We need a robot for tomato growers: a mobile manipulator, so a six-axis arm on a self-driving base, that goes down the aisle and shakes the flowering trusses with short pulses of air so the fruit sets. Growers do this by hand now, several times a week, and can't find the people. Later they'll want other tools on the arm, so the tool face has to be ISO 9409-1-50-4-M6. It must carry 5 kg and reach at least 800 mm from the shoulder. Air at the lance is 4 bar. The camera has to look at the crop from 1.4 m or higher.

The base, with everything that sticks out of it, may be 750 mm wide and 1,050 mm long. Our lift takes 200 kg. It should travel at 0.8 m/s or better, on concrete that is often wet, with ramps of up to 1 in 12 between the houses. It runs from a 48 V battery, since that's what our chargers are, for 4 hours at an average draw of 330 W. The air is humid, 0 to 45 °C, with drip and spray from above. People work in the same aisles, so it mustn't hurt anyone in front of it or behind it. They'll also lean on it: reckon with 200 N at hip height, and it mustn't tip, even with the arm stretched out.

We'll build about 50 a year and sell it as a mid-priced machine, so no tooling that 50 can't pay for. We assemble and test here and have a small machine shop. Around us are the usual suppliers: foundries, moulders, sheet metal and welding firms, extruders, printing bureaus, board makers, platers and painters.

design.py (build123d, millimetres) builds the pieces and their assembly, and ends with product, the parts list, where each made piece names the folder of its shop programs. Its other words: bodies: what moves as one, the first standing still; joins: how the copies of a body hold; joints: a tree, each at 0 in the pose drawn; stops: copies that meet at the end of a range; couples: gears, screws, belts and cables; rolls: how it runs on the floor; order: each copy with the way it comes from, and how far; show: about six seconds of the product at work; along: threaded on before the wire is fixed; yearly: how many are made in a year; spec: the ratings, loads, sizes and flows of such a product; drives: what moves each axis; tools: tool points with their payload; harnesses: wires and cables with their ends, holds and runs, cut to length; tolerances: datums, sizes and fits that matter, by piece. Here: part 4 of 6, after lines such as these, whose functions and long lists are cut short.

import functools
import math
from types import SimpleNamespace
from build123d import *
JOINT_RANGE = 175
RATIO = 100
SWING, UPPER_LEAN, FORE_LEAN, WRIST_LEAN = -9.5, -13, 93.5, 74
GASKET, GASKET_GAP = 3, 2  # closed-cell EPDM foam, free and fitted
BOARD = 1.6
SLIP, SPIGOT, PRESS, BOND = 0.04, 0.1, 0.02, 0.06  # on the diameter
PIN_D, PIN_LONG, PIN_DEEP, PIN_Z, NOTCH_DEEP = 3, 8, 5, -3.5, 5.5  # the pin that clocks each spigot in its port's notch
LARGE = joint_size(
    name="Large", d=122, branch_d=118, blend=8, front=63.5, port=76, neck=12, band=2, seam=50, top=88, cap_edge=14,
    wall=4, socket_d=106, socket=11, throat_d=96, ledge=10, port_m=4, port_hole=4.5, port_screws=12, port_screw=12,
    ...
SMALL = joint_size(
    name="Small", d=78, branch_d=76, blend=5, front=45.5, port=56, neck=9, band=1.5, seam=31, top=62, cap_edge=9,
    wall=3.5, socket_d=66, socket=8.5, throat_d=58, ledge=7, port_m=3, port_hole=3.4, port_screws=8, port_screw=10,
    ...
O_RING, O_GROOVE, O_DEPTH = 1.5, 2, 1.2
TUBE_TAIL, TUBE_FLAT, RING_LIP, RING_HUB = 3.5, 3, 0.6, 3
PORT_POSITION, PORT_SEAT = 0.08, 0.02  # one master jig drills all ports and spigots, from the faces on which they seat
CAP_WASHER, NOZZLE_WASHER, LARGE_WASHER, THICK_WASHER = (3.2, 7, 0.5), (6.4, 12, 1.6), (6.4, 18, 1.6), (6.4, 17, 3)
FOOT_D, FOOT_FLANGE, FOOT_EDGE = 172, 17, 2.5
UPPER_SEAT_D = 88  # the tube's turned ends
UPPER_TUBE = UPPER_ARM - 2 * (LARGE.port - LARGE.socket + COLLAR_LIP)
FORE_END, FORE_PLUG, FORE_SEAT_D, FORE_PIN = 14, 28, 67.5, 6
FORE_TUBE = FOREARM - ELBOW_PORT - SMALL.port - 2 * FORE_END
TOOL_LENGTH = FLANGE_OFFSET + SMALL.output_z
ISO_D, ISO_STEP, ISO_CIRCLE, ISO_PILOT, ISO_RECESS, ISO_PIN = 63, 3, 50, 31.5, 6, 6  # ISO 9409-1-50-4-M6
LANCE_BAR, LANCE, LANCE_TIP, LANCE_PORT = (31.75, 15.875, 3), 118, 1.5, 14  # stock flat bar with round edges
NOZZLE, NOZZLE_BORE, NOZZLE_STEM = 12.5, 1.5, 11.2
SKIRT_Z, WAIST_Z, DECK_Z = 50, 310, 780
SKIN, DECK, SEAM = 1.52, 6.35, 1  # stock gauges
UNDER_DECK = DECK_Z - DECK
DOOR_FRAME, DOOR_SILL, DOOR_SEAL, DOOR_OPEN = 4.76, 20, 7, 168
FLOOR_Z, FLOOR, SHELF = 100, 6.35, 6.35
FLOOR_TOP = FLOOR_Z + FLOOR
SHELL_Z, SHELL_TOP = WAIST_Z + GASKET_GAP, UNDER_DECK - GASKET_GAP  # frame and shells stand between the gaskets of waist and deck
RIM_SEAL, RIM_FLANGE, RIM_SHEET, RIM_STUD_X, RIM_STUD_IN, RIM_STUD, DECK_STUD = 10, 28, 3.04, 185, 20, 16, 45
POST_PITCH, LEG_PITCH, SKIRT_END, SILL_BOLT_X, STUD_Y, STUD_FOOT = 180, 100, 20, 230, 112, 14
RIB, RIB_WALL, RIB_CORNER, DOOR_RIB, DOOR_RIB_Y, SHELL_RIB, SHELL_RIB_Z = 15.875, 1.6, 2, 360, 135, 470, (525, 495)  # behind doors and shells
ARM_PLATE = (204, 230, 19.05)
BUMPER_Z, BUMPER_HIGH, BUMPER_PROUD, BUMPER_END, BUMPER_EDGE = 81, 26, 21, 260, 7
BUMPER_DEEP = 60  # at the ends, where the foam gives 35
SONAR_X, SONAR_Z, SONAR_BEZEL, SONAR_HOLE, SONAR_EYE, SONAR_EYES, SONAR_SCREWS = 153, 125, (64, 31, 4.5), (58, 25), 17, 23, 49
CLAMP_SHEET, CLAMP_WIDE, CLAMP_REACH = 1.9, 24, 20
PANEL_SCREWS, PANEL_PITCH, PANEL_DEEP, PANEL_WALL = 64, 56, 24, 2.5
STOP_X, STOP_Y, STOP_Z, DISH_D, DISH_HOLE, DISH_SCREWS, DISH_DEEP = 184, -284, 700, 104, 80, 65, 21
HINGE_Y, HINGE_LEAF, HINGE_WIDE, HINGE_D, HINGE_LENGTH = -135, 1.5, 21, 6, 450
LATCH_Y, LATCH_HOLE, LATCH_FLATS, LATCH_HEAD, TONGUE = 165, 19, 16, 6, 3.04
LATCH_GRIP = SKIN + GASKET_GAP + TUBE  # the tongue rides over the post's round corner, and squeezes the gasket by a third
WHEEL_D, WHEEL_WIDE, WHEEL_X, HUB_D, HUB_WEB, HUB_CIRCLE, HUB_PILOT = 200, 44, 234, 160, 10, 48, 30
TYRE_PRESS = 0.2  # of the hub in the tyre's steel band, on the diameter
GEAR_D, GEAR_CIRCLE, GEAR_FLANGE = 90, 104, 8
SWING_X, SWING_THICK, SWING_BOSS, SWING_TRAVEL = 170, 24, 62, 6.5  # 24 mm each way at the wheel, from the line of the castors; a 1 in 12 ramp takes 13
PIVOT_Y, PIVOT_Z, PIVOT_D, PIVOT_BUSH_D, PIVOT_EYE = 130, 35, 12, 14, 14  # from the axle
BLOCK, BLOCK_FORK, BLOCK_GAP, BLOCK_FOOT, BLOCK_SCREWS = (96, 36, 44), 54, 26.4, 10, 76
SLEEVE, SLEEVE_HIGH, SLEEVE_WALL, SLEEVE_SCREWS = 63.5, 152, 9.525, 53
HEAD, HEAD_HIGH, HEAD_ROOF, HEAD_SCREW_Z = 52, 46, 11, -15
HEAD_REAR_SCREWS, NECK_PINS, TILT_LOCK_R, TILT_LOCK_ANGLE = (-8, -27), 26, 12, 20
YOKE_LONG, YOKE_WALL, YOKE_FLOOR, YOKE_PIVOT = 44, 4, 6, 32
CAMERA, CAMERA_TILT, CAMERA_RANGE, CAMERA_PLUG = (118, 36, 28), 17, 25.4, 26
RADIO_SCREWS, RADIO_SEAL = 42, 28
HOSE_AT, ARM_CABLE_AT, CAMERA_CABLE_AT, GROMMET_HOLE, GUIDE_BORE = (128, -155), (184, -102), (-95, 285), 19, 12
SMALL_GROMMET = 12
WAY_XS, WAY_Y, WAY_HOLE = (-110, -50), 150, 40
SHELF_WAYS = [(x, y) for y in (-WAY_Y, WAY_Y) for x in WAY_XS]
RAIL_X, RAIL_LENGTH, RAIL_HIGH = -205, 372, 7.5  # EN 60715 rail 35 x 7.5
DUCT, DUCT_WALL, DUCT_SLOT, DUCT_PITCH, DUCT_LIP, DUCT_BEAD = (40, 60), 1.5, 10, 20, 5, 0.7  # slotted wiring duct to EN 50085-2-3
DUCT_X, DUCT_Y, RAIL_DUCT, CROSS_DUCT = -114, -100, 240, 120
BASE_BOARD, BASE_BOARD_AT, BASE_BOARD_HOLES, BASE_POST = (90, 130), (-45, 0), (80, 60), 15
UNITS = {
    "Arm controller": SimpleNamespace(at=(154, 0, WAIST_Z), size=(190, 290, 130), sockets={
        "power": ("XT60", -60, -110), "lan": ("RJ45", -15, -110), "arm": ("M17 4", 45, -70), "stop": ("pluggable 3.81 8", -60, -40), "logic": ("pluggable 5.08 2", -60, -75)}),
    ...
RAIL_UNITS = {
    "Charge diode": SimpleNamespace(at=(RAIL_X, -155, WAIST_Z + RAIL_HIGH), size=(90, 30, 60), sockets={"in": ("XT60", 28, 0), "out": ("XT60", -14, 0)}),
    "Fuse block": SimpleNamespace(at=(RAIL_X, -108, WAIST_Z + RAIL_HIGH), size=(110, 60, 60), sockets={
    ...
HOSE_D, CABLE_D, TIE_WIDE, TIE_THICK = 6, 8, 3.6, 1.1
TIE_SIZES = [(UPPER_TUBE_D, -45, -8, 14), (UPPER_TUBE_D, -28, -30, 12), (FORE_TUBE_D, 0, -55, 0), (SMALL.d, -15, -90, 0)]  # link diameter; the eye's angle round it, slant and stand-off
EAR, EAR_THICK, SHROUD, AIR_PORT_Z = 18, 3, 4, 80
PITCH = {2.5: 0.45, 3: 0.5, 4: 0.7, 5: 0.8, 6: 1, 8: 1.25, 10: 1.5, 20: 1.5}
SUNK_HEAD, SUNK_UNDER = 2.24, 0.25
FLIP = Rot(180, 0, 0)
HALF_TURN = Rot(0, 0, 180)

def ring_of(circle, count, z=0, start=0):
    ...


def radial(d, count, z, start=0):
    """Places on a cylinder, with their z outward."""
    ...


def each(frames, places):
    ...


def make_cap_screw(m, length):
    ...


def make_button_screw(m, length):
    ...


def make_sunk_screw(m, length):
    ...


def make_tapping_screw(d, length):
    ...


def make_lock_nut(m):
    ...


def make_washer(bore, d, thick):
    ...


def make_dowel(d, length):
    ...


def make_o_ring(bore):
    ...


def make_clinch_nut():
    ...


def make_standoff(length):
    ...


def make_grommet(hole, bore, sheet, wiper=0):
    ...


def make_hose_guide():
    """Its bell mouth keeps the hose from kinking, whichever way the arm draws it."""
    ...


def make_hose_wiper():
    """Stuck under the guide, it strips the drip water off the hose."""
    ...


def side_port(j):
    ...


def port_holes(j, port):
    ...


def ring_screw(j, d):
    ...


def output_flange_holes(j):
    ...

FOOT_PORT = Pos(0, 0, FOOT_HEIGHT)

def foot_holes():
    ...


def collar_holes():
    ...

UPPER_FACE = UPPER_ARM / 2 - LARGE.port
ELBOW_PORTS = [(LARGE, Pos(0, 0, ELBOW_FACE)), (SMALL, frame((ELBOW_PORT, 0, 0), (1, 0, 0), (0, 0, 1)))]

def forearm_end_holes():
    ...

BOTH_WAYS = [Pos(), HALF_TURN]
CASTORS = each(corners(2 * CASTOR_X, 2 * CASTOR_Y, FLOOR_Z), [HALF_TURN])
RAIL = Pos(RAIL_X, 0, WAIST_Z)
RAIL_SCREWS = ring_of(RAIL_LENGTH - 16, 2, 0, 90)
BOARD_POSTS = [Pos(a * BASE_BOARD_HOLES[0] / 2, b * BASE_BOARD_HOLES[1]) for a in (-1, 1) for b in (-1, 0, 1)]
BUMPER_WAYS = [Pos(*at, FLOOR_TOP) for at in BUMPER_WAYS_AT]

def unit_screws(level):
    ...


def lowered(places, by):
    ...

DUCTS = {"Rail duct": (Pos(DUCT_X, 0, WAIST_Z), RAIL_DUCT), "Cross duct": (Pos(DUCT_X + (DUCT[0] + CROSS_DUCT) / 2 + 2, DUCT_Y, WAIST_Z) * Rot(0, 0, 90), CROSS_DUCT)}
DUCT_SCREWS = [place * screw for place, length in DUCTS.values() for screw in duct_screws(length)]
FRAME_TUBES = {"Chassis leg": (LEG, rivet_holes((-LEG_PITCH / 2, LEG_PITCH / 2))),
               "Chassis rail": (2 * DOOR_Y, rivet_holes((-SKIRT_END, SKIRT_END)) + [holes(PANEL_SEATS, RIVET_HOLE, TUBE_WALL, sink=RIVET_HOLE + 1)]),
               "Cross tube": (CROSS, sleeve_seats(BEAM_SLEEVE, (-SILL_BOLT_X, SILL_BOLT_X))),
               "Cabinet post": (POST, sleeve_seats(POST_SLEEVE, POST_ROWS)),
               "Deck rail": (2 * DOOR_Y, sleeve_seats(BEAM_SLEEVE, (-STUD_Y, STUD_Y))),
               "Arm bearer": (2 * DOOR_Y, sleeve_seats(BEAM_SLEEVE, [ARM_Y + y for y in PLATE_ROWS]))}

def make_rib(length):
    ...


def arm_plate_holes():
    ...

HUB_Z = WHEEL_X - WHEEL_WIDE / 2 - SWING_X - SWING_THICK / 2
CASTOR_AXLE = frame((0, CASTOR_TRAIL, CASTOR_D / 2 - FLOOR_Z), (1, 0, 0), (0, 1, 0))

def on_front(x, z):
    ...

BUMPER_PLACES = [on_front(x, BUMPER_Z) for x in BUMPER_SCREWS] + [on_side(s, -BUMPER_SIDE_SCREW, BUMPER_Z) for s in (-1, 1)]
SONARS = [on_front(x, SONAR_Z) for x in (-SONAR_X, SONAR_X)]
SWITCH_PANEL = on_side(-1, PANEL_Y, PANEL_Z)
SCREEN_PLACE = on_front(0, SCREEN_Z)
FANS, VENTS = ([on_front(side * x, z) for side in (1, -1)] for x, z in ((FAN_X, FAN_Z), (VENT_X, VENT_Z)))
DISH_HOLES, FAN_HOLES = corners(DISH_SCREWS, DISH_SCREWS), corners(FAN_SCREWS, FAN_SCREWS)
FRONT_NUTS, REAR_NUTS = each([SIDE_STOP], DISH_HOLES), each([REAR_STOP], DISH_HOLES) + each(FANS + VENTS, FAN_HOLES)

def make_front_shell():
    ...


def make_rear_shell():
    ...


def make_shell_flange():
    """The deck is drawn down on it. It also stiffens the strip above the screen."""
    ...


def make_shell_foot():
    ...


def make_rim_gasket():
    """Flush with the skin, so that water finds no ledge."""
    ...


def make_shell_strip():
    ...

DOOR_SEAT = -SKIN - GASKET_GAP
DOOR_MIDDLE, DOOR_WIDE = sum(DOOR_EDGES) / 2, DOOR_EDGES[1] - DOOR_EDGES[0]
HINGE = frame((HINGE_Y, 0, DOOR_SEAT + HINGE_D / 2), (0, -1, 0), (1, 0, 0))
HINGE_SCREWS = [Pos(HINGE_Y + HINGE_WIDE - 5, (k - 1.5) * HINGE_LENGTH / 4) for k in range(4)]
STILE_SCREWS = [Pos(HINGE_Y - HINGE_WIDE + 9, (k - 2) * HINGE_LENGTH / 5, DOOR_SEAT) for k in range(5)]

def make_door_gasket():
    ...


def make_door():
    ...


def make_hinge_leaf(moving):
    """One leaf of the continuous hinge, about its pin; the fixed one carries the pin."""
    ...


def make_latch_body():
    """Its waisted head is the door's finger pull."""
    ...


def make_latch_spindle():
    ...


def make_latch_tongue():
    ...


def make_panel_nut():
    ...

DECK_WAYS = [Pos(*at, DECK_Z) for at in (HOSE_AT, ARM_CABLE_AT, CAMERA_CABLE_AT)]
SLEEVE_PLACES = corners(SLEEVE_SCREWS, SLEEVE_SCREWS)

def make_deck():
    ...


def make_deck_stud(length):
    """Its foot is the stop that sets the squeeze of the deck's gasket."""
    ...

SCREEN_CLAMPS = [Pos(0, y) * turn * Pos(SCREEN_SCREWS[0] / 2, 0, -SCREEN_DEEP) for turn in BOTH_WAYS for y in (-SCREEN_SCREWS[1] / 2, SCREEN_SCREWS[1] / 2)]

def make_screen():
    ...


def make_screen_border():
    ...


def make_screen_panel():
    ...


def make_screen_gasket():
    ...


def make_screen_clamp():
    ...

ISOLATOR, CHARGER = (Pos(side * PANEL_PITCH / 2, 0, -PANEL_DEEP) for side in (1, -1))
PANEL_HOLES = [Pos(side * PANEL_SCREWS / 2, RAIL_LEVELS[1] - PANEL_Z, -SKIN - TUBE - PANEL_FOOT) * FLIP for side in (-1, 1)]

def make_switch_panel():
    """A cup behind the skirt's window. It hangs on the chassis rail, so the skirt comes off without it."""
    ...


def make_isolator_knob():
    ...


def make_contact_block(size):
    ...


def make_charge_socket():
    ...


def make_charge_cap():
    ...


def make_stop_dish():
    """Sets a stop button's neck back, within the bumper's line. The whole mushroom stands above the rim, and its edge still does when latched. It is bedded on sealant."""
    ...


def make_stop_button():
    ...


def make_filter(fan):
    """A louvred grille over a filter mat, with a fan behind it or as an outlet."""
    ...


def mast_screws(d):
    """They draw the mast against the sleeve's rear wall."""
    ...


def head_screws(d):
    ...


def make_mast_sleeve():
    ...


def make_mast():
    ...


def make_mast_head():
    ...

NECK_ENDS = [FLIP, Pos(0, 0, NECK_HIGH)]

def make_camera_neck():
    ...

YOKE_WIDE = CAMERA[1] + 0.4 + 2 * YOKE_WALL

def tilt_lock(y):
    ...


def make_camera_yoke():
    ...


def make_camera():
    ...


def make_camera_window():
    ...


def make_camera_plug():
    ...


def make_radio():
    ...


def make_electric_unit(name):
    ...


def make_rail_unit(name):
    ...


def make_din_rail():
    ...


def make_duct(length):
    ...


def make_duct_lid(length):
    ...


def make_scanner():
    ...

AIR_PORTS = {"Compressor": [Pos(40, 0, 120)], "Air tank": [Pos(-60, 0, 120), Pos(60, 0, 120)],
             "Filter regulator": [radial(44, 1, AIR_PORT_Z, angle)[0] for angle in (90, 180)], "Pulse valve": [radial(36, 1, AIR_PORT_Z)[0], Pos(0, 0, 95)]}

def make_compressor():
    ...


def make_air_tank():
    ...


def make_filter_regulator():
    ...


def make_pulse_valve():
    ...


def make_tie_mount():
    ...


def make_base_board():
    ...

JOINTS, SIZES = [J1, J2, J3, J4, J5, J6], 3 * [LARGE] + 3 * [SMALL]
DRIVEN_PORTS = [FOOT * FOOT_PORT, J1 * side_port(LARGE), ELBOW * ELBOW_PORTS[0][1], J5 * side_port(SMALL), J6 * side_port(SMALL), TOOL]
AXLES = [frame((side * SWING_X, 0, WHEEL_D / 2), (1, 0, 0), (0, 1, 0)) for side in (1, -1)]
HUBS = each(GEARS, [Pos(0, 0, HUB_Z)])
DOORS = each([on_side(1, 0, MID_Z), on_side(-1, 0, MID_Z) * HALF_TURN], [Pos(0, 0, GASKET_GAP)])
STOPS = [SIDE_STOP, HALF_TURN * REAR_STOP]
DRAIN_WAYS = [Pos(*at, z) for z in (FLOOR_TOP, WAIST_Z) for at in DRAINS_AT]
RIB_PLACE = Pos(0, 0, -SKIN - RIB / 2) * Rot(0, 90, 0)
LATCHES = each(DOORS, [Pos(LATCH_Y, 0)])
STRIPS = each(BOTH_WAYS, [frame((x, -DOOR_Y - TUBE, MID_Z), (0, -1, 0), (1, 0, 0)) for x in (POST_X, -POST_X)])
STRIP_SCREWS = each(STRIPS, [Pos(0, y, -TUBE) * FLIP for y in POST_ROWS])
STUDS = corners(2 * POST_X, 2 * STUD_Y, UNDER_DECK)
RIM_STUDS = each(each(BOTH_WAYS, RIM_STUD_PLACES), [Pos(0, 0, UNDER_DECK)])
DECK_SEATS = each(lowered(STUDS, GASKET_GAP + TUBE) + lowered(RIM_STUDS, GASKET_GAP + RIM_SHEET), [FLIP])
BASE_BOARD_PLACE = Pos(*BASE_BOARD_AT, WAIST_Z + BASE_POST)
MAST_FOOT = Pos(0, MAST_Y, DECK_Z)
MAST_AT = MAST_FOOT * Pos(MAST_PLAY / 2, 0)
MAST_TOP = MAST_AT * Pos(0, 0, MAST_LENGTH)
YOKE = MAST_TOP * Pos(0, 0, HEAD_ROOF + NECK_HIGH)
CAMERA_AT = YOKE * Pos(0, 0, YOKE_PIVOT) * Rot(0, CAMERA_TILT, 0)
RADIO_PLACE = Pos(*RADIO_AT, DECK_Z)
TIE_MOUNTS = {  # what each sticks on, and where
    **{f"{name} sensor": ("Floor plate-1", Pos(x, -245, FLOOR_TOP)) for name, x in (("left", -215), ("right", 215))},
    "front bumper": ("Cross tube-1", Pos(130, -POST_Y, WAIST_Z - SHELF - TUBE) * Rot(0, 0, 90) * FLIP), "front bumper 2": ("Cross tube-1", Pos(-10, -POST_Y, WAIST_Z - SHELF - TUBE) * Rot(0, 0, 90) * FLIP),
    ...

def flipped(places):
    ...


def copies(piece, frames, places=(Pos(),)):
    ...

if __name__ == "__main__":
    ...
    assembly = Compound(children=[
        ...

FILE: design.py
        *copies(make_tapping_screw(2.2, 6.5), SONARS, flipped(ring_of(SONAR_SCREWS, 2, -SKIN - 2))),  # Sensor screw
        SWITCH_PANEL * make_switch_panel(),  # Switch panel-1
        *copies(make_button_screw(5, 16), [SWITCH_PANEL], PANEL_HOLES),  # Panel screw
        SWITCH_PANEL * ISOLATOR * make_isolator_knob(),  # Isolator knob-1
        SWITCH_PANEL * ISOLATOR * Pos(0, 0, -PANEL_WALL) * make_contact_block(38),  # Isolator switch-1
        SWITCH_PANEL * CHARGER * make_charge_socket(),  # Charge socket-1
        SWITCH_PANEL * CHARGER * make_charge_cap(),  # Charge socket cap-1
        *copies(make_panel_nut(), each(LATCHES, [Pos(0, 0, -SKIN)]) + [SWITCH_PANEL * CHARGER * Pos(0, 0, -PANEL_WALL)]),  # Panel nut
        Pos(0, 0, SHELL_Z) * make_front_shell(),  # Front shell-1
        HALF_TURN * Pos(0, 0, SHELL_Z) * make_rear_shell(),  # Rear shell-1
        *copies(make_shell_flange(), BOTH_WAYS, [Pos(0, 0, SHELL_TOP - RIM_SHEET)]),  # Shell flange
        *copies(make_shell_foot(), BOTH_WAYS, [Pos(0, 0, SHELL_Z)]),  # Shell foot
        Pos(0, 0, WAIST_Z) * make_rim_gasket(),  # Waist gasket-1
        Pos(0, 0, UNDER_DECK - GASKET) * make_rim_gasket(),  # Deck gasket-1
        *copies(make_shell_strip(), STRIPS),  # Shell strip
        *copies(make_cap_screw(5, 40), STRIP_SCREWS),  # Shell screw
        *copies(make_rib(SHELL_RIB), [turn * on_front(0, z) for turn, z in zip(BOTH_WAYS, SHELL_RIB_Z)], [RIB_PLACE]),  # Shell rib
        *copies(make_door(), DOORS),  # Door
        *copies(make_rib(DOOR_RIB), DOORS, [Pos(DOOR_RIB_Y, 0) * Rot(0, 0, 90) * RIB_PLACE]),  # Door rib
        *copies(make_door_gasket(), DOORS, [Pos(DOOR_MIDDLE, 0, DOOR_SEAT)]),  # Door gasket
        *copies(make_hinge_leaf(False), DOORS, [HINGE]),  # Hinge fixed leaf
        *copies(make_hinge_leaf(True), DOORS, [HINGE]),  # Hinge door leaf
        *copies(make_button_screw(3, 6), each(DOORS, HINGE_SCREWS + STILE_SCREWS), [Pos(0, 0, HINGE_LEAF)]),  # Hinge screw, thread lock
        *copies(make_latch_body(), LATCHES),  # Latch body
        *copies(make_latch_spindle(), LATCHES),  # Latch spindle
        *copies(make_latch_tongue(), LATCHES),  # Latch tongue
        *copies(make_button_screw(5, 8), LATCHES, [Pos(0, 0, -LATCH_GRIP - TONGUE) * FLIP]),  # Latch screw
        SCREEN_PLACE * make_screen(),  # Screen-1
        SCREEN_PLACE * make_screen_border(),  # Screen border-1
        SCREEN_PLACE * make_screen_panel(),  # Screen panel-1
        SCREEN_PLACE * make_screen_gasket(),  # Screen gasket-1
        *copies(make_screen_clamp(), each([SCREEN_PLACE], SCREEN_CLAMPS), [Rot(90, 0, 0)]),  # Screen clamp
        *copies(make_button_screw(4, 8), each([SCREEN_PLACE], SCREEN_CLAMPS), [Pos(0, 0, -CLAMP_SHEET) * FLIP]),  # Screen screw
        *copies(make_stop_dish(), STOPS),  # Stop dish
        *copies(make_button_screw(3, 6), each(STOPS, DISH_HOLES), [Pos(0, 0, PANEL_WALL)]),  # Dish screw
        *copies(make_stop_button(), STOPS, [Pos(0, 0, -DISH_DEEP)]),  # Emergency stop button
        *copies(make_contact_block(34), STOPS, [Pos(0, 0, -DISH_DEEP - PANEL_WALL)]),  # Stop contact block
        *copies(make_filter(True), [HALF_TURN], FANS),  # Filter fan
        *copies(make_filter(False), [HALF_TURN], VENTS),  # Outlet filter
        *copies(make_button_screw(3, 6), each([HALF_TURN], FANS + VENTS), lowered(FAN_HOLES, -3)),  # Fan screw
        *copies(make_clinch_nut(), each(DOORS, HINGE_SCREWS) + FRONT_NUTS + each([HALF_TURN], REAR_NUTS), [Pos(0, 0, -SKIN) * FLIP]),  # Clinch nut
        Pos(0, 0, UNDER_DECK) * make_deck(),  # Deck-1
        *copies(make_deck_stud(DECK_STUD), STUDS),  # Deck stud
        *copies(make_deck_stud(RIM_STUD), RIM_STUDS),  # Rim stud
        *copies(make_washer(*THICK_WASHER), DECK_SEATS),  # Deck washer
        *copies(make_lock_nut(6), DECK_SEATS, [Pos(0, 0, THICK_WASHER[2])]),  # Deck nut
        *copies(make_grommet(SMALL_GROMMET, 6, FLOOR), BUMPER_WAYS + DRAIN_WAYS),  # Grommet
        DECK_WAYS[0] * make_hose_guide(),  # Hose guide-1
        DECK_WAYS[0] * make_hose_wiper(),  # Hose wiper-1
        DECK_WAYS[1] * make_grommet(GROMMET_HOLE, CABLE_D, DECK),  # Arm cable grommet-1
        DECK_WAYS[2] * make_grommet(GROMMET_HOLE, GUIDE_BORE, DECK, CABLE_D),  # Camera cable grommet-1
        *copies(make_grommet(WAY_HOLE, 32, SHELF), [Pos(*at, WAIST_Z) for at in SHELF_WAYS]),  # Shelf grommet
        MAST_FOOT * make_mast_sleeve(),  # Mast sleeve-1
        *copies(make_cap_screw(6, 20), [MAST_FOOT * Pos(0, 0, -DECK)], flipped(SLEEVE_PLACES)),  # Sleeve screw
        *copies(make_button_screw(5, 20), [MAST_AT], mast_screws(SLEEVE)),  # Mast screw
        MAST_AT * make_mast(),  # Mast-1
        MAST_TOP * make_mast_head(),  # Mast head-1
        *copies(make_tapping_screw(4.8, 13), [MAST_TOP], head_screws(HEAD)),  # Mast head screw
        MAST_TOP * Pos(0, 0, HEAD_ROOF) * make_camera_neck(),  # Camera neck-1
        *copies(make_dowel(PIN_D, PIN_LONG), each([MAST_TOP * Pos(0, 0, HEAD_ROOF)], NECK_ENDS), ring_of(NECK_PINS, 2, -PIN_DEEP)),  # Neck pin
        MAST_TOP * FLIP * make_washer(*LARGE_WASHER),  # Neck washer-1
        MAST_TOP * FLIP * Pos(0, 0, LARGE_WASHER[2]) * make_cap_screw(6, 25),  # Neck screw, thread lock-1
        YOKE * make_camera_yoke(),  # Camera yoke-1
        YOKE * Pos(0, 0, YOKE_FLOOR - SUNK_UNDER) * make_sunk_screw(6, 16),  # Yoke screw, thread lock-1
        CAMERA_AT * make_camera(),  # Camera-1
        CAMERA_AT * radial(CAMERA[0], 1, 0)[0] * make_camera_window(),  # Camera window-1
        CAMERA_AT * Pos(-CAMERA[0] / 2, 0) * make_camera_plug(),  # Camera plug-1
        *copies(make_button_screw(5, 10), [YOKE], radial(YOKE_WIDE, 2, YOKE_PIVOT, 90)),  # Camera screw, thread lock

        CAMERA_AT * tilt_lock(YOKE_WIDE / 2) * make_button_screw(4, 10),  # Tilt lock screw-1
        RADIO_PLACE * make_radio(),  # Radio-1
        RADIO_PLACE * Pos(0, 0, O_DEPTH / 2) * make_o_ring(RADIO_SEAL),  # Radio O-ring-1
        *copies(make_cap_screw(6, 20), [RADIO_PLACE], flipped(ring_of(RADIO_SCREWS, 2, -DECK))),  # Radio screw
        Pos(UNITS["Arm controller"].at) * make_electric_unit("Arm controller"),  # Arm controller-1
        Pos(UNITS["Computer"].at) * make_electric_unit("Computer"),  # Computer-1
        Pos(UNITS["Wheel driver"].at) * make_electric_unit("Wheel driver"),  # Wheel driver-1
        Pos(UNITS["Scanner"].at) * make_scanner(),  # Scanner-1
        Pos(UNITS["Compressor"].at) * make_compressor(),  # Compressor-1
        Pos(UNITS["Air tank"].at) * make_air_tank(),  # Air tank-1
        Pos(UNITS["Filter regulator"].at) * make_filter_regulator(),  # Filter regulator-1
        Pos(UNITS["Pulse valve"].at) * make_pulse_valve(),  # Pulse valve-1
        *copies(make_button_screw(4, 10), unit_screws(FLOOR_TOP) + unit_screws(WAIST_Z), [Pos(0, 0, EAR_THICK)]),  # Unit screw, thread lock
        RAIL * make_din_rail(),  # DIN rail-1
        *copies(make_button_screw(4, 8), [RAIL * Pos(0, 0, 1)], RAIL_SCREWS),  # Rail screw
        DUCTS["Rail duct"][0] * make_duct(RAIL_DUCT),  # Rail duct-1
        DUCTS["Rail duct"][0] * make_duct_lid(RAIL_DUCT),  # Rail duct lid-1
        DUCTS["Cross duct"][0] * make_duct(CROSS_DUCT),  # Cross duct-1
        DUCTS["Cross duct"][0] * make_duct_lid(CROSS_DUCT),  # Cross duct lid-1
        *copies(make_button_screw(4, 8), DUCT_SCREWS),  # Duct screw
        Pos(RAIL_UNITS["Fuse block"].at) * make_rail_unit("Fuse block"),  # Fuse block-1
        Pos(RAIL_UNITS["Contactor"].at) * make_rail_unit("Contactor"),  # Contactor-1
        Pos(RAIL_UNITS["Safety relay"].at) * make_rail_unit("Safety relay"),  # Safety relay-1
        Pos(RAIL_UNITS["Converter"].at) * make_rail_unit("Converter"),  # Converter-1
        Pos(RAIL_UNITS["Charge diode"].at) * make_rail_unit("Charge diode"),  # Charge diode-1
        Pos(RAIL_UNITS["Brake release"].at) * make_rail_unit("Brake release"),  # Brake release-1
        *copies(make_standoff(BASE_POST), [BASE_BOARD_PLACE * Pos(0, 0, -BASE_POST)], BOARD_POSTS),  # Base board standoff
        BASE_BOARD_PLACE * make_base_board(),  # Base board-1
        *copies(make_button_screw(3, 6), [BASE_BOARD_PLACE * Pos(0, 0, BOARD)], BOARD_POSTS),  # Base board screw
        *copies(make_tie_mount(), [place for _, place in TIE_MOUNTS.values()]),  # Tie mount
    ])


# ---------------------------------------------------------------- pieces
ORANGE, GREY, BLACK = "#e66a0a paint", "#2b2e30 paint", "#161616 anodised"
AXES = ["base", "shoulder", "elbow", "wrist 1", "wrist 2", "tool roll"]
LINKS = ["chassis", "shoulder link", "upper arm", "forearm", "wrist link 1", "wrist link 2", "tool"]
HOUSING_LINK, OUTPUT_LINK = (1, 2, 2, 3, 4, 5), (0, 1, 3, 4, 5, 6)
SIDES = ["right", "left"]


def point(place, *local):
    return [round(v, 3) for v in (place * Pos(*local)).position]


def way(place, *local):
    return [round(v, 6) for v in (place * Pos(*(local or (0, 0, 1)))).position - place.position]


def named(piece, count, batch=0):
    """The names of one batch of a piece's copies."""
    return [f"{piece}-{batch * count + k + 1}" for k in range(count)]


def thread(place, d, depth, male=False, pitch=None):
    return {"male": male, "d": d, "pitch": pitch or PITCH[d], "from": point(place), "to": point(place, 0, 0, -depth)}


def threads(places, d, depth):
    return [thread(place, d, depth) for place in places]


def made(name, material, finish, **more):
    return {name: {"folder": name.lower().replace(" ", "_"), "material": material, "finish": finish, **more}}


def unit(bought, material, finish, grams, **more):
    return {"bought": bought, "material": material, "finish": finish, "grams": grams, **more}


def encoder_ring(d, bore, reader):
    chip, pairs, pole, _ = reader
    return f"magnetic encoder ring {d:g}, bore {bore:g}, axial vernier tracks of {pairs} and {pairs - 1} pole pairs, poles {pole} wide, for the {chip}"


def joint_pieces(j, reducer, motor, brake, bearing, steady, grams):
    g, n = iter(grams), j.name
    bought = {
        "circular spline": unit(reducer, "alloy steel", "grey steel", next(g)),
        "flexspline": unit(reducer, "alloy steel", "bright steel", next(g), threads=threads(flipped(ring_of(j.output_circle, j.output_screws, j.output_z)), j.output_m, j.output_screw - j.web + 1)),
        "wave generator": unit(reducer, "alloy steel", "bright steel", next(g)),
        "motor stator": unit(motor, "laminated silicon steel", "steel", next(g)),
        "motor windings": unit(motor, "copper, potted", "copper", next(g)),
        "motor rotor": unit(motor, "steel ring with neodymium magnets", "nickel", next(g)),
        "brake": unit(brake, "steel", "blackened steel", next(g)),
        "brake disc": unit(brake, "steel", "steel", next(g)),
        "motor encoder ring": unit(encoder_ring(j.motor_ring_d, j.end_d, j.readers["motor"]), "stainless steel 430", "blackened steel", next(g), threads=[thread(ring_screw(j, j.end_d + 16), 3, 8)]),
        "output encoder ring": unit(encoder_ring(j.output_ring_d, j.steady_bore, j.readers["output"]), "stainless steel 430", "blackened steel", next(g)),
        "bearing outer ring": unit(bearing, "bearing steel", "bright steel", next(g)),
        "bearing inner ring": unit(bearing, "bearing steel", "bright steel", next(g)),
        "steady bearing outer ring": unit(steady, "bearing steel", "bright steel", next(g)),
        "steady bearing inner ring": unit(steady, "bearing steel", "bright steel", next(g)),
        "wave washer": unit(f"wave washer for bearing preload, {j.bearing_d} mm bore, 2.5 free, {7 * j.shaft_d} N at 1 mm", "spring steel", "blackened steel", 1),
        "shaft seal": unit(f"radial shaft seal {j.shaft_d} x {j.seal_d} x {j.seal}, NBR", "rubber NBR", "black rubber", 2),
        "O-ring": {"bought": f"ORING {j.pilot_d - 2 * O_DEPTH:g}x{O_RING}"},
        "circlip": unit(f"circlip DIN 471 {j.seat_d} x {j.clip}", "spring steel", "blackened steel", next(g), flexible=True),
        "tube nut": unit(f"slotted lock nut DIN 981 M{j.tube_d} x {j.tube_pitch}", "steel", "blackened steel", next(g), threads=[thread(Pos(), j.tube_d, j.nut[1], pitch=j.tube_pitch)]),
        "ring set screw": {"bought": "ISO4026 M3x4"},
        "casing dowel": {"bought": f"ISO2338 {j.dowel[0]}x{j.dowel[1]}"},
        "port pin": {"bought": f"ISO2338 {PIN_D}x{PIN_LONG}"},
        "reducer screw": {"bought": f"ISO4762 M{j.m}x{j.screw}"},
        "output screw, thread lock": {"bought": f"ISO4762 M{j.output_m}x{j.output_screw}"},
        "brake screw": {"bought": f"ISO4762 M{j.brake_m}x{j.brake_screw}"},
        "port screw": {"bought": f"ISO10642 M{j.port_m}x{j.port_screw}"},
        "board standoff": standoff_piece(j.post),
        "cap standoff": standoff_piece(j.cap_post)}
    return {**made(f"{n} housing", "aluminium A356", ORANGE), **made(f"{n} motor casing", "aluminium 6061-T6", "aluminium"), **made(f"{n} bearing flange", "aluminium 6061-T6", "aluminium"),
            **made(f"{n} motor shaft", "alloy steel 42CrMo4", "bright steel"),
            **made(f"{n} output flange", "aluminium 7075-T6", "aluminium", threads=[thread(Pos(0, 0, j.output_z), j.tube_d, j.web, pitch=j.tube_pitch)]),
            **made(f"{n} cable tube", "aluminium 6061-T6", "aluminium", threads=[thread(Pos(0, 0, j.output_z + 1), j.tube_d, j.web + j.nut[1] + TUBE_TAIL + 1, male=True, pitch=j.tube_pitch)]),
            **made(f"{n} drive board", "FR4", "green"), **made(f"{n} cap", "PA12", "black plastic"),
            **made(f"{n} cap gasket", "foam", "black rubber"), **made(f"{n} band", "rubber EPDM", "black rubber"), **{f"{n} {name}": entry for name, entry in bought.items()}}


def fits(face_z, face_d, *rounds, faces=(), more=()):
    """A turned piece's seating face, its close diameters as (diameter, z, band), of which the first is the second datum, and its close faces as (diameter, z, plus or minus)."""
    features = [{"at": [0, d / 2, z], "size": band} for d, z, band in rounds] + [{"at": [0, d / 2, z], "place": band} for d, z, band in faces]
    return {"general": "ISO 2768-mK", "datums": [[0, face_d / 2, face_z], [0, rounds[0][0] / 2, rounds[0][1]]], "features": features + list(more)}


def placed(pattern, zone, depth=3):
    return [{"at": point(place, 0, 0, -depth), "d": pattern.d, "position": zone} for place in pattern.places]


def socket_fits(j, port):
    return [{"at": point(port, 0, j.socket_d / 2, -1.5), "d": j.socket_d, "size": "H8"}, {"at": point(port, 0, j.socket_d / 2 - 1.5, -j.socket), "place": PORT_SEAT},
            *placed(port_holes(j, port), PORT_POSITION)]


def joint_tolerances(j):
    front, rear, stack, steady = j.bearing_z + j.bearing / 2, j.wall_z + j.bearing / 2, j.stack_z + j.stack / 2, j.steady_z + j.steady / 2
    pieces = {
        "housing": fits(j.ledge_z, j.flange_d - 1, (j.casing_d, j.ledge_z + j.ledge / 2, "H8"), faces=[(j.d - 4, -j.front, 0.05)], more=socket_fits(j, side_port(j))),
        "motor casing": fits(j.casing_z, j.spline_d + 3, (j.spline_d, j.spline_z, "H6"), (j.bearing_d, rear, "H6"), (j.stator_d + BOND, stack, "H7"), (j.casing_d - SPIGOT, j.ledge_z + j.ledge / 2, "h8"),
                             faces=[(j.casing_d + 1, j.ledge_z, 0.05), (j.bearing_d - 1, j.rear_z - 2, 0.1), (j.bearing_d, j.rear_z, 0.1)]),
        "bearing flange": fits(j.spline_z, j.spline_d - 8, (j.spline_d + 1.5 * PRESS, j.spline_z + 2, [0, 0.025]), (j.bearing_d, front, "H6"), (j.seal_d, j.spline_z + 2, "H8"),
                               faces=[(j.bearing_d - 1, j.bearing_z, 0.05)]),
        "motor shaft": fits(j.bearing_z + j.bearing, j.shaft_d + 1, (j.shaft_d, front, "js5"), (j.shaft_d, rear, "js5"), (j.seat_d + PRESS, j.cam_z + 2, [0, 0.013]), (j.seat_d + PRESS, j.hub_z - 2, [0, 0.013]),
                            (j.rotor_bore - BOND, stack, "h7"), (j.end_d - SLIP / 2, j.shaft_z - 2, "h6"), (j.steady_d, steady, "H6"), faces=[(j.shaft_d + 1, j.wall_z, 0.1), (j.end_d - 1.2, j.shaft_z, 0.1)]),
        "output flange": fits(j.output_z, j.dish_d, (j.pilot_d - SLIP, j.output_z + 1, "h7"), (j.socket_d - SPIGOT, j.output_z - 1.5, "h8"), (j.stem_d + SLIP, j.output_z + 3, "H8"),
                              faces=[(j.dish_d + 6, j.output_z - j.socket, PORT_SEAT)], more=placed(output_flange_holes(j)[1], PORT_POSITION)),
        "cable tube": fits(j.steady_z, j.steady_bore + 0.5, (j.stem_d, j.output_z + 4, "h8"), (j.steady_bore, steady, [0, 0.012]))}
    return {f"{j.name} {name}": entry for name, entry in pieces.items()}


LINK_TOLERANCES = {
    "Foot": fits(0, LARGE.d, (FOOT_D, FOOT_FLANGE / 2, "h11"), more=socket_fits(LARGE, FOOT_PORT) + placed(foot_holes()[0], 0.2, FOOT_FLANGE - 3) + placed(foot_holes()[1], 0.05)),
    "Arm plate": {"general": "ISO 2768-mK", "datums": [[0, 0, ARM_PLATE[2]], *[point(place, 3, 0, -3) for place in arm_plate_holes()[2].places]],
                  "features": placed(arm_plate_holes()[1], 0.2) + placed(arm_plate_holes()[2], 0.05)},
    "Upper arm collar": fits(-LARGE.socket, LARGE.throat_d + 4, (LARGE.socket_d - SPIGOT, -1.5, "h8"), (UPPER_SEAT_D, 0, "H8"), more=placed(collar_holes()[0], PORT_POSITION)),
    "Upper arm tube": fits(-UPPER_TUBE / 2, UPPER_SEAT_D - 3, *[(UPPER_SEAT_D - SPIGOT, side * UPPER_FACE, "h8") for side in (-1, 1)]),
    "Elbow": {"general": "ISO 2768-mK", "features": [feature for j, port in ELBOW_PORTS for feature in socket_fits(j, port)]},
    "Forearm end": fits(-SMALL.socket, SMALL.throat_d + 2, (SMALL.socket_d - SPIGOT, -1.5, "h8"), (FORE_SEAT_D - SPIGOT, FORE_END + 2, "h8"), more=placed(forearm_end_holes()[0], PORT_POSITION)),
    "Forearm tube": fits(-FORE_TUBE / 2, FORE_SEAT_D + 3, *[(FORE_SEAT_D, side * (FORE_TUBE / 2 - 2), "H8") for side in (-1, 1)]),
    "Tool flange": fits(-TOOL_LENGTH, ISO_D - 4, (ISO_PILOT, 3 - TOOL_LENGTH, "H7"), more=socket_fits(SMALL, Pos())),
    "Lance plate": fits(0, ISO_D - 4, (ISO_PILOT - SLIP, -2, "h8")),
    "together": [["Upper arm collar", "Upper arm tube"], ["Forearm end", "Forearm tube"]]}
VEHICLE_TOLERANCES = {
    "Swing arm": fits(SWING_THICK / 2, GEAR_CIRCLE, (GEAR_D, 0, "H7")),
    "Pivot pin": fits(0, PIVOT_D + 3, (PIVOT_D - SLIP, -BLOCK_FORK / 2, "h7")),
    "Wheel hub": fits(0, HUB_D / 2, (HUB_PILOT, HUB_WEB / 2, "H8"), (HUB_D + TYRE_PRESS, WHEEL_WIDE / 2, [0, 0.04]))}


def standoff_piece(length):
    return unit(f"male-female hexagon standoff M3 x {length} + 6, 5.5 across flats, brass", "brass", "brass", round(0.21 * length, 1), threads=[thread(Pos(), 3, 6, male=True), thread(Pos(0, 0, length), 3, 7)])


WHEEL_MOTOR = "brushless servo gear motor 48 V 400 W, planetary gearbox 20 to 1, 24 N m at the flange, with encoder and 1.5 N m power-off brake"
CASTOR = "vehicle castor with swivel plate, 100 high, polyurethane wheel 75, for 75 kg"
DOOR_HINGE = f"continuous hinge {HINGE_LENGTH} x {HINGE_LEAF}, offset leaves, 3 mm pin"
DOOR_LATCH = "quarter-turn cam latch M19 with friction spring, slotted, with pull head and seal, double-D body, grip 35"
MONITOR = "panel-mount touch monitor 13.3 inch, IP65 front, USB-C, 10 W"
STOP_BUTTON = "sealed mushroom emergency stop for a 22 hole, IP65, two NC contacts"
MAIN_SWITCH = "battery isolator switch, 2 poles, 60 V 63 A, shrouded terminals, 22 mm hole"
VISION_CAMERA = "colour and depth camera in a sealed case, USB 3, 5 V 3 W"
# Every machine screw that has no lock nut is set with medium thread lock.
STANDARD = {"ISO7380 M3x6": ["Hinge screw, thread lock", "Fan screw", "Dish screw", "Base board screw"], "ISO7380 M3x8": ["Cap screw"], "ISO7380 M4x8": ["Screen screw", "Rail screw", "Duct screw"],
            "ISO7380 M4x10": ["Unit screw, thread lock", "Tilt lock screw"], "ISO7380 M5x8": ["Strap screw", "Mudguard screw", "Bumper screw", "Latch screw"], "ISO7380 M5x10": ["Camera screw, thread lock"],
            "ISO7380 M5x12": ["Skirt screw"], "ISO7380 M8x20": ["Castor screw"], "ISO4762 M2.5x6": ["Tool board screw"], "ISO4762 M5x40": ["Shell screw"], "ISO4762 M6x8": ["Battery stop screw"],
            "ISO4762 M6x20": ["Wheel motor screw", "Hub screw", "Sleeve screw", "Radio screw"], "ISO4762 M6x25": ["Neck screw, thread lock"],
            "ISO4762 M8x30": ["Pivot block screw", "Foot screw"], "ISO4762 M8x45": ["Castor pad screw"], "ISO4762 M8x55": ["Arm plate bolt"], "ISO4762 M8x80": ["Sill bolt"],
            "ISO10642 M6x16": ["Lance plate screw", "Yoke screw, thread lock"], "ISO10642 M8x25": ["Lance screw"], "ISO7380 M5x20": ["Mast screw"], "TAPPING 2.2x6.5": ["Sensor screw"], "ISO7380 M5x16": ["Panel screw"],
            "ISO7040 M6": ["Deck nut"], "ISO7040 M8": ["Sill nut", "Arm plate nut", "Castor nut", "Pivot block nut"], "CLINCH M3": ["Clinch nut"],
            "NYLON M3": ["Cap washer"], "NYLON M6": ["Nozzle washer"], "ISO2338 6x28": ["Foot dowel"], "ISO2338 6x12": ["Tool dowel"], "DIN6799 9": ["Pivot clip"],
            "ISO2338 4x16": ["Collar pin"], "ISO2338 3x6": ["Forearm pin"], "ISO2338 3x8": ["Neck pin"], "ORING 28x1.5": ["Radio O-ring"]}
PIECES = {
    **joint_pieces(LARGE, "strain wave reducer, short high-torque unit 32 with crossed roller bearing, 100 to 1, 125 N m", "frameless torque motor 85 x 23, bore 51, 2.4 N m, 48 V 600 W",
                   "slim spring-applied brake 1.6 N m, 48 V 8 W, bore 28", "thin section bearing 6806 C3, 30 x 42 x 7, radial, 2.9 kN",
                   "sealed ball bearing 6703-2RS, 17 x 23 x 4, greased for life, radial, 1 kN", (900, 540, 270, 291, 170, 191, 250, 35, 80, 31, 18, 9, 2.6, 1.4, 3, 19)),
    **joint_pieces(SMALL, "strain wave reducer, short high-torque unit 17 with crossed roller bearing, 100 to 1, 16 N m", "frameless torque motor 50 x 14, bore 26, 0.42 N m, 48 V 130 W",
                   "slim spring-applied brake 0.3 N m, 48 V 5 W, bore 16", "thin section bearing 6803 C3, 17 x 26 x 5, radial, 2.2 kN",
                   "sealed ball bearing MR128-2RS, 8 x 12 x 3.5, greased for life, radial, 0.54 kN", (285, 130, 45, 69, 43, 49, 50, 12, 40, 10, 5, 3, 0.8, 0.4, 0.7, 4)),
    **made("Foot", "aluminium 6061-T6", BLACK), **made("Upper arm collar", "aluminium 6061-T6", BLACK), **made("Upper arm tube", "aluminium 6061-T6", ORANGE),
    **made("Elbow", "aluminium A356", ORANGE), **made("Forearm end", "aluminium 6061-T6", ORANGE), **made("Forearm tube", "aluminium 6061-T6", ORANGE),
    **made("Tool flange", "aluminium 6061-T6", BLACK), **made("Tool board", "FR4", "green"), **made("Lance plate", "aluminium 6061-T6", "anodised aluminium"),
    **made("Lance", "aluminium 6061-T6", "anodised aluminium", threads=[thread(Pos(0, 0, LANCE), 6, 11)]), **made("Nozzle", "brass C360", "brass", threads=[thread(Pos(0, 0, -2), 6, NOZZLE_STEM - 2, male=True)]),
    **made("Floor plate", "mild steel S235", "black paint"), **made("Shelf", "aluminium 5052-H32", "aluminium"), **made("Arm plate", "aluminium 6061-T6", "aluminium"),
    **{name: made(name, "mild steel S235", "black paint")[name] for name in [*FRAME_TUBES, "Beam sleeve", "Post sleeve", "Door frame"]},
    **made("Swing arm", "aluminium 6061-T6", "aluminium"), **made("Pivot block", "aluminium 6061-T6", "aluminium"), **made("Pivot pin", "stainless steel 420", "stainless steel"),
    **made("Castor pad", "aluminium 6061-T6", "aluminium"), **made("Mudguard", "steel DC01", "black paint"), **made("Wheel hub", "aluminium 6061-T6", "aluminium"),
    **made("Battery strap", "mild steel S235", "zinc steel"), **made("Battery pad", "foam", "black rubber"),
    **made("Mudguard cheek", "steel DC01", "black paint"), **made("Scanner niche", "steel DC01", "black paint"), **made("Niche gasket", "foam", "black rubber"),
    **made("Shell flange", "mild steel S235", GREY), **made("Shell foot", "mild steel S235", GREY),
    **made("Deck gasket", "foam", "black rubber", folder="rim_gasket"), **made("Waist gasket", "foam", "light grey rubber", folder="rim_gasket"),
    **made("Front skirt", "steel DC01", ORANGE), **made("Rear skirt", "steel DC01", ORANGE), **made("Front shell", "steel DC01", GREY), **made("Rear shell", "steel DC01", GREY),
    **made("Shell rib", "mild steel S235", GREY), **made("Door rib", "mild steel S235", GREY), **made("Door gasket", "foam", "black rubber"), **made("Stop dish", "PA12", "yellow plastic"),
    **made("Shell strip", "mild steel S235", GREY), **made("Door", "steel DC01", GREY), **made("Latch tongue", "mild steel S235", "zinc steel"), **made("Deck", "aluminium 5052-H32", ORANGE),
    **made("Sensor bezel", "PA12", "black plastic"), **made("Switch panel", "PA12", "black plastic"), **made("Screen gasket", "foam", "black rubber"), **made("Screen clamp", "steel DC01", "zinc steel"),
    **made("Mast sleeve", "aluminium 6063-T6", "#dcdcda paint"), **made("Mast", "aluminium 6063-T6", "anodised aluminium"), **made("Mast head", "PA12", "white plastic"),
    **made("Camera neck", "aluminium 6061-T6", "#8a8d8e anodised"), **made("Camera yoke", "PA12", "black plastic"), **made("Base board", "FR4", "green"),
    **{name: {"bought": size} for size, names in STANDARD.items() for name in names},
    "Mast head screw": {"bought": "TAPPING 4.8x13", "finish": "blackened steel"},
    **{name: unit(f"cable tie 3.6 wide with a swivel eye{' on a stand-off' * (off > 0)} for a 6 mm hose, closed on {d:.0f}", "PA6", f"{colour} plastic", 1.5, flexible=True)
       for name, colour, (d, _, _, off) in zip(("Shoulder tie", "Upper arm tie", "Forearm tie", "Wrist tie"), ["black"] + 3 * ["#f0cfa8"], TIE_SIZES)},
    "Neck washer": unit("large washer ISO 7093, 6.4 x 18 x 1.6", "steel", "zinc steel", 2.8), "Deck washer": unit("thick washer DIN 7349, 6.4 x 17 x 3", "steel", "zinc steel", 4.6),
    "Rivet nut": unit("knurled rivet nut M5 with a small countersunk head, for a 7 hole", "steel", "zinc steel", 1.6, threads=[thread(Pos(0, 0, -5), 5, 6.5)]),
    "Cable grip": unit("split cable grip bush for a 6.35 hole and a 3.3 bundle", "rubber EPDM", "black rubber", 0.2),
    "Tie mount": unit("self-adhesive base for a cable tie, 19 square", "PA6", "white plastic", 1),
    "Base board standoff": standoff_piece(BASE_POST),
    "Arm socket": unit("panel socket M17, 4 poles, 20 A, M20 x 1.5 fixing", "zinc", "black paint", 45, threads=[thread(Pos(), 20, 11, male=True)]),
    "Arm plug": unit("cable plug M17, 4 poles, 20 A", "zinc", "nickel", 55),
    "Tool socket": unit("panel socket M8, 4 poles, with leads", "brass", "nickel", 6, threads=[thread(Pos(), 8, 7, male=True, pitch=1)]),
    "Air fitting": unit("all-metal push-in pneumatic fitting M5, 6 mm tube, straight, FKM seal, 16 bar, 150 C", "brass", "nickel", 8, threads=[thread(Pos(), 5, 4, male=True)]),
    "Wheel motor": unit(WHEEL_MOTOR, "steel and aluminium", "black paint", 4000),
    "Wheel motor output": unit(WHEEL_MOTOR, "alloy steel", "bright steel", 600, threads=threads(ring_of(HUB_CIRCLE, 6, HUB_Z), 6, 12)),
    "Pivot bush": unit("flanged dry bush 12 x 14 x 9, steel back with PTFE lining", "steel", "steel", 4),
    "Tyre": unit("press-on tyre 200 x 42, polyurethane on a steel band, bore 160 H7", "polyurethane on steel", "dark grey plastic", 850),
    "Castor plate": unit(CASTOR, "zinc steel", "zinc steel", 153), "Castor fork": unit(CASTOR, "zinc steel", "zinc steel", 194), "Castor wheel": unit(CASTOR, "polyurethane on PA6", "grey plastic", 87),
    "Battery": unit("lithium-ion battery 48 V 45 Ah to IEC 62619, 14 x 9 cells, with BMS protection, thermistor, 40 A fuse and SB50 socket, a charge port fused at 20 A, and state of charge on CAN", "steel case", "#23405e paint", 15000),
    "Bumper": unit(f"shaped safety bumper {BUMPER_DEEP} x {BUMPER_HIGH} on an aluminium carrier, switches within 5 mm and overtravels 30, 24 V, 8.2 kilohm end resistor, M8 socket",
                   "aluminium carrier under an EPDM profile", "black rubber", 800, threads=threads(flipped(lowered(BUMPER_PLACES, BUMPER_Z)), 5, 10)),
    "Ultrasonic sensor": unit("sealed twin-eye ultrasonic sensor, 3.3 V 8 mA, UART, M8 socket", "aluminium and ABS", "aluminium", 25),
    "Isolator knob": unit(MAIN_SWITCH, "PA6", "black plastic", 25, threads=[thread(Pos(), 22, 14, male=True, pitch=1.5)]),
    "Isolator switch": unit(MAIN_SWITCH, "PA6", "grey plastic", 90, threads=[thread(Pos(), 22, 14, pitch=1.5)]),
    "Charge socket": unit("charging socket, 2 poles, 60 V 15 A, with a pilot contact that the plug opens, M19 x 1 fixing", "zinc", "nickel", 30, threads=[thread(Pos(), LATCH_HOLE, 20, male=True, pitch=1)]),
    "Charge socket cap": unit("push-on sealing cap for a 22 mm socket", "rubber EPDM", "black rubber", 4),
    "Panel nut": unit("panel nut M19 x 1", "brass", "nickel", 7, threads=[thread(Pos(), LATCH_HOLE, 4, pitch=1)]),
    "Hinge fixed leaf": unit(DOOR_HINGE, "steel", "black paint", 200), "Hinge door leaf": unit(DOOR_HINGE, "steel", "black paint", 130),
    "Latch body": unit(DOOR_LATCH, "zinc", GREY, 45, threads=[thread(Pos(), LATCH_HOLE, LATCH_GRIP - 0.3, male=True, pitch=1)]),
    "Latch spindle": unit(DOOR_LATCH, "zinc", GREY, 22, threads=[thread(Pos(0, 0, -LATCH_GRIP - 2.8) * FLIP, 5, 10)]),
    "Screen": unit(MONITOR, "aluminium", "aluminium", 1400, threads=threads(flipped(SCREEN_CLAMPS), 4, 8)),
    "Screen border": unit(MONITOR, "PC", "#0c0d0e plastic", 50), "Screen panel": unit(MONITOR, "PC", "#1f2527 plastic", 150),
    "Emergency stop button": unit(STOP_BUTTON, "PA6", "red plastic", 30, threads=[thread(Pos(), 22, 14, male=True, pitch=1.5)]),
    "Stop contact block": unit(STOP_BUTTON, "PA6", "black plastic", 35, threads=[thread(Pos(), 22, 14, pitch=1.5)]),
    "Filter fan": unit("filter fan 24 V 3 W for a 92 x 92 cut-out, louvred, IP54", "ABS", "dark grey plastic", 170),
    "Outlet filter": unit("outlet filter for a 92 x 92 cut-out, louvred, IP54", "ABS", "dark grey plastic", 90),
    **{name: unit(f"aluminium weld stud M6 x {length} with a {STUD_FOOT} mm foot", "aluminium 5052-H32", "aluminium", grams, threads=[thread(Pos(0, 0, -GASKET_GAP), 6, length, male=True)])
       for name, length, grams in (("Deck stud", DECK_STUD, 3), ("Rim stud", RIM_STUD, 1.8))},
    "Niche grommet": unit("rubber grommet for a 12 hole, bore 5.5, plate 1.5", "rubber EPDM", "black rubber", 1),
    "Grommet": unit("rubber grommet for a 12 hole, bore 6, plate 6.35", "rubber EPDM", "black rubber", 1.5),
    **made("Hose guide", "PA12", "#e66a0a plastic"), **made("Hose wiper", "foam", "black rubber"),
    "Arm cable grommet": unit("rubber grommet for a 19 hole, bore 8, plate 6.35", "rubber EPDM", "black rubber", 3),
    "Camera cable grommet": unit("split membrane grommet for a 19 hole, whose lip seals on an 8 mm cable, plate 6.35", "rubber EPDM", "black rubber", 3),
    "Shelf grommet": unit("rubber grommet for a 40 hole, bore 32, plate 6.35", "rubber EPDM", "black rubber", 5),
    "Camera": unit(VISION_CAMERA, "aluminium", "black paint", 190, threads=threads(radial(CAMERA[1], 2, 0, 90), 5, 8) + [thread(tilt_lock(CAMERA[1] / 2), 4, 8)]),
    "Camera window": unit(VISION_CAMERA, "PC", "clear", 1),
    "Camera plug": unit("angled locking USB-C plug, moulded on its cable", "PVC", "black plastic", 8),
    "Radio": unit("Wi-Fi radio with aerial, PoE 5 W", "ASA", "black plastic", 180, threads=threads(flipped(ring_of(RADIO_SCREWS, 2)), 6, 15)),
    "Arm controller": unit("arm controller 48 V, 15 A to the arm and 30 A for two seconds, CAN master with brake chopper, separate logic supply, emergency and protective stop inputs", "steel case", "light grey paint", 5000),
    "Computer": unit("fanless vision computer 24 V 45 W with two CAN ports and PoE", "aluminium", BLACK, 1500),
    "Wheel driver": unit("sealed dual servo driver IP65, 48 V, 2 x 10 A (25 A peak), CAN, with separate logic supply, two-channel STO, stop input, encoder outputs, brake outputs and release input",
                         "aluminium", "aluminium", 950),
    "Scanner": unit("safety laser scanner IEC 61496 type 3, 24 V 6 W, 3 m protective field, two OSSD outputs, Ethernet", "aluminium and PC", "black plastic", 700),
    "Compressor": unit("oil-free piston compressor 24 V 70 W, 7 bar, on rubber mounts, with check valve", "aluminium", "aluminium", 1600, threads=threads(AIR_PORTS["Compressor"], 5, 6)),
    "Air tank": unit("air tank 2 litres, 10 bar, with pressure switch, relief valve and drain", "aluminium", "#2b5aa0 paint", 1100, threads=threads(AIR_PORTS["Air tank"], 5, 6)),
    "Filter regulator": unit("filter regulator 0.05 to 0.7 MPa with a gauge in its knob, on a bracket", "aluminium", "light grey paint", 280, threads=threads(AIR_PORTS["Filter regulator"], 5, 6)),
    "Pulse valve": unit("fast 3/2 solenoid valve 24 V 4 W with bracket, vents when off", "aluminium", BLACK, 200, threads=threads(AIR_PORTS["Pulse valve"], 5, 6)),
    "DIN rail": unit(f"top-hat rail EN 60715 35 x 7.5, {RAIL_LENGTH} long", "zinc steel", "zinc steel", 128),
    **{name: unit(f"slotted wiring duct {DUCT[0]} x {DUCT[1]}, {length} long", "PVC", "grey plastic", round(0.22 * length)) for name, (_, length) in DUCTS.items()},
    **{f"{name} lid": unit(f"snap-on lid of a wiring duct {DUCT[0]} wide, {length} long", "PVC", "grey plastic", round(0.11 * length)) for name, (_, length) in DUCTS.items()},
    "Fuse block": unit("fused distribution block 60 V 63 A, fuses 20 A, 15 A, 7.5 A and three of 2 A, rail clip", "PA6 V0", "grey plastic", 280),
    "Charge diode": unit("ideal diode module 80 V 30 A, rail clip", "aluminium", "aluminium", 150),
    "Brake release": unit("key switch 60 V 4 A, two NO poles and two positively opening NC contacts, rail clip", "PA6 V0", "grey plastic", 110),
    "Contactor": unit("twin DC safety contactor 60 V, two circuits of 40 A with precharge, 24 V coils, NC mirror contacts in series, rail clip", "PA6 V0", "light grey plastic", 650),
    "Safety relay": unit("configurable two-channel safety relay 24 V for stop buttons, safety edges and OSSD inputs, with speed monitor for two axes, delayed and relay outputs, rail clip",
                         "PA6 V0", "yellow plastic", 620),
    "Converter": unit("DC converter 48 V to 24 V, 240 W, rail clip", "aluminium", "aluminium", 600)}

# ---------------------------------------------------------------- bodies, joins and joints
BODIES = {link: [] for link in LINKS}
BODIES["chassis"] += ["Floor plate-1"]
JOINS, MOVES, COUPLES, DRIVES, STOPS_AT = [], [], [], [], []


def of(k, piece, count=0):
    """The copy, or the copies, of a piece in joint k."""
    names = named(f"{SIZES[k].name} {piece}", count or 1, k % 3)
    return names if count else names[0]


def port_screws(j, port):
    return named(f"{j.name} port screw", j.port_screws, port)


def hinge(name, on, moves, place, axis=None, **more):
    MOVES.append({"name": name, "type": "hinge", "on": on, "moves": moves, "at": point(place), "axis": axis or way(place), **more})


POSE = [SWING, -UPPER_LEAN, UPPER_LEAN - FORE_LEAN, WRIST_LEAN - FORE_LEAN, -90, 0]
for k, (j, axis) in enumerate(zip(SIZES, AXES)):
    housing_link, rotor = LINKS[HOUSING_LINK[k]], f"{axis} rotor"
    BODIES[housing_link] += [of(k, name) for name in ("housing", "motor casing", "motor stator", "motor windings", "wave washer", "bearing flange", "shaft seal", "circular spline", "brake", "drive board", "cap gasket", "cap", "casing dowel")]
    BODIES[housing_link] += of(k, "bearing outer ring", 2) + of(k, "reducer screw", j.screws) + of(k, "brake screw", 3)
    BODIES[housing_link] += of(k, "board standoff", 3) + of(k, "cap standoff", 3) + named("Cap screw", 3, k) + named("Cap washer", 3, k)
    BODIES[LINKS[OUTPUT_LINK[k]]] += [of(k, name) for name in ("flexspline", "output flange", "O-ring", "cable tube", "tube nut", "steady bearing inner ring", "output encoder ring", "port pin", "band")]
    BODIES[LINKS[OUTPUT_LINK[k]]] += of(k, "output screw, thread lock", j.output_screws) + port_screws(j, k % 3)
    BODIES[rotor] = [of(k, name) for name in ("motor shaft", "motor rotor", "wave generator", "circlip", "brake disc", "motor encoder ring", "ring set screw", "steady bearing outer ring")] + of(k, "bearing inner ring", 2)
    JOINS += [[of(k, a), of(k, b), how] for a, b, how in (
        ("motor stator", "motor casing", "glue"), ("motor rotor", "motor shaft", "glue"), ("wave generator", "motor shaft", "press"), ("brake disc", "motor shaft", "press"),
        ("bearing flange", "motor casing", "press"), ("shaft seal", "bearing flange", "press"), ("casing dowel", "housing", "press"), ("port pin", "output flange", "press"),
        ("steady bearing inner ring", "cable tube", "press"), ("output encoder ring", "cable tube", "glue"), ("cap gasket", "cap", "glue"))]
    JOINS += [[ring, of(k, "motor shaft"), "press"] for ring in of(k, "bearing inner ring", 2)]
    # The range is the bare arm's; on the vehicle the controller also keeps the links off deck and mast
    hinge(axis, LINKS[k], LINKS[k + 1], DRIVEN_PORTS[k], range=[-JOINT_RANGE - POSE[k], JOINT_RANGE - POSE[k]])
    hinge(rotor, housing_link, rotor, JOINTS[k])
    COUPLES.append({"follows": rotor, "drive": axis, "ratio": RATIO if HOUSING_LINK[k] > OUTPUT_LINK[k] else -RATIO, "between": [of(k, "wave generator"), of(k, "flexspline")], "unit": True})
    rated, peak, speed = (120, 200, 150) if j is LARGE else (15, 35, 180)
    DRIVES.append({"joint": axis, "by": [of(k, "motor stator"), of(k, "motor rotor")], "rated": rated, "peak": peak, "speed": speed, "brake": True})
BODIES["upper arm"] += ["Upper arm tube-1", "Large band-4", "Large band-5", "Large port pin-4", "Large port pin-5"] + named("Upper arm collar", 2) + named("Collar pin", 2) + port_screws(LARGE, 3) + port_screws(LARGE, 4)
BODIES["forearm"] += ["Elbow-1", "Forearm tube-1", "Small band-4", "Small band-5", "Small port pin-4", "Small port pin-5"] + named("Forearm end", 2) + named("Forearm pin", 2) + port_screws(SMALL, 3) + port_screws(SMALL, 4)
BODIES["tool"] += ["Cable grip-1", "Tool flange-1", "Tool board-1", "Tool socket-1", "Tool dowel-1", "Lance plate-1", "Lance-1", "Lance screw-1", "Nozzle washer-1", "Nozzle-1", "Air fitting-8"]
BODIES["tool"] += named("Tool board screw", 4) + named("Lance plate screw", 4)

for tie, body, tube in (("Shoulder tie-1", "upper arm", "Upper arm tube-1"), ("Upper arm tie-1", "upper arm", "Upper arm tube-1"), ("Forearm tie-1", "forearm", "Forearm tube-1"),
                        ("Wrist tie-1", "wrist link 1", "Small housing-2")):
    BODIES[body].append(tie)
    JOINS.append([tie, tube, "tie"])

for k, side in enumerate(SIDES):
    n, swing, wheel, door, latch = k + 1, f"{side} swing", f"{side} wheel", f"{side} door", f"{side} latch"
    BODIES[swing] = [f"Swing arm-{n}", f"Wheel motor-{n}", f"Castor pad-{n}"] + named("Pivot bush", 2, k) + named("Wheel motor screw", 6, k) + named("Castor pad screw", 2, k)
    BODIES[wheel] = [f"Wheel motor output-{n}", f"Wheel hub-{n}", f"Tyre-{n}"] + named("Hub screw", 6, k)
    BODIES[door] = [f"Door-{n}", f"Door rib-{n}", f"Door gasket-{n}", f"Hinge door leaf-{n}", f"Latch body-{n}", f"Panel nut-{n}"] + named("Hinge screw, thread lock", 9, k)[:4] + named("Clinch nut", 4, k)
    BODIES[latch] = [f"Latch spindle-{n}", f"Latch tongue-{n}", f"Latch screw-{n}"]
    JOINS += [[bush, f"Swing arm-{n}", "press"] for bush in named("Pivot bush", 2, k)] + [[f"Tyre-{n}", f"Wheel hub-{n}", "press"]]
    JOINS += [[f"Door gasket-{n}", f"Door-{n}", "glue"]]  # self-adhesive foam
    hinge(swing, "chassis", swing, AXLES[k] * Pos(PIVOT_Y, PIVOT_Z), range=[-SWING_TRAVEL, SWING_TRAVEL], holds_by="load")  # the floor moves it: up over a ridge, down into a hollow
    hinge(wheel, swing, wheel, HUBS[k], [1, 0, 0])
    hinge(door, "chassis", door, DOORS[k] * HINGE, range=[0, DOOR_OPEN], after={latch: 90}, holds_by="hand")
    hinge(latch, door, latch, LATCHES[k], holds_by=[f"Latch body-{n}", f"Latch spindle-{n}"])
    STOPS_AT += [{"joint": swing, "at": at, "between": [f"Swing arm-{n}", "Floor plate-1"]} for at in (-SWING_TRAVEL, SWING_TRAVEL)]
    DRIVES.append({"joint": wheel, "by": [f"Wheel motor-{n}", f"Wheel motor output-{n}"], "rated": 24, "peak": 60, "speed": 575, "brake": True})
for n, (castor, carrier) in enumerate(zip(CASTORS, ("chassis", "left swing", "chassis", "right swing")), 1):
    BODIES[carrier] += [f"Castor plate-{n}"] + named("Castor screw", 4, n - 1)
    BODIES[f"castor fork {n}"], BODIES[f"castor wheel {n}"] = [f"Castor fork-{n}"], [f"Castor wheel-{n}"]
    hinge(f"castor swivel {n}", carrier, f"castor fork {n}", castor)
    hinge(f"castor wheel {n}", f"castor fork {n}", f"castor wheel {n}", castor * CASTOR_AXLE)
BODIES["camera"] = ["Camera-1", "Camera window-1", "Camera plug-1", "Tilt lock screw-1"] + named("Camera screw, thread lock", 2)
hinge("camera tilt", "chassis", "camera", CAMERA_AT, [0, 1, 0], range=[-CAMERA_RANGE - CAMERA_TILT, CAMERA_RANGE - CAMERA_TILT], holds_by=["Tilt lock screw-1", "Camera yoke-1"])

for corner in range(4):  # MAG fillet welds; corners run left front, left rear, right front, right rear
    leg, post, side, end = f"Chassis leg-{corner + 1}", f"Cabinet post-{corner + 1}", corner // 2, corner % 2
    JOINS += [[leg, other, "weld"] for other in ["Floor plate-1", f"Cross tube-{end + 1}"] + named("Chassis rail", 2, side)]
    JOINS += [[post, other, "weld"] for other in (f"Cross tube-{end + 3}", f"Cross tube-{end + 5}", f"Deck rail-{side + 1}", f"Door frame-{side + 1}")] + [[f"Arm bearer-{side + 1}", f"Cross tube-{end + 5}", "weld"]]
    JOINS += [[f"Shell strip-{corner + 1}", ("Front shell-1", "Rear shell-1")[side], "weld"], [f"Deck stud-{corner + 1}", "Deck-1", "weld"]]  # stitch welds; stud welds
BEAMS = [f"Cross tube-{n}" for n in (1, 2, 1, 2, 3, 4, 3, 4)] + 4 * ["Arm bearer-1"] + 4 * ["Arm bearer-2"] + 2 * ["Deck rail-1"] + 2 * ["Deck rail-2"]
JOINS += [[sleeve, beam, "weld"] for sleeve, beam in zip(named("Beam sleeve", 20), BEAMS)]  # dressed flush
JOINS += [[sleeve, f"Cabinet post-{k + 1}", "weld"] for k in range(4) for sleeve in named("Post sleeve", 3, k)]
JOINS += [[rib, skin, "weld"] for rib, skin in zip(named("Shell rib", 2) + named("Door rib", 2), ["Front shell-1", "Rear shell-1"] + named("Door", 2))]  # stitch welds
JOINS += [[nut, skin, "press"] for nut, skin in zip(named("Clinch nut", 32), 4 * ["Door-1"] + 4 * ["Door-2"] + 4 * ["Front shell-1"] + 20 * ["Rear shell-1"])]
for k, (leg, side) in enumerate(((1, 0), (3, 1), (4, 1), (2, 0))):
    JOINS += [[nut, tube, "crimp"] for nut, tube in zip(named("Rivet nut", 4, k), 2 * [f"Chassis leg-{leg}"] + named("Chassis rail", 2, side))]  # upset behind the tube's wall
JOINS += [[rail, "Floor plate-1", "weld"] for rail in ("Chassis rail-1", "Chassis rail-3")]
JOINS += [[end, "Forearm tube-1", "glue"] for end in named("Forearm end", 2)]  # toughened epoxy on bare seats, cured cold in a jig; 2 MPa at the elbow's peak torque
JOINS += [[collar, "Upper arm tube-1", "glue"] for collar in named("Upper arm collar", 2)] + [[dowel, "Arm plate-1", "press"] for dowel in named("Foot dowel", 2)]
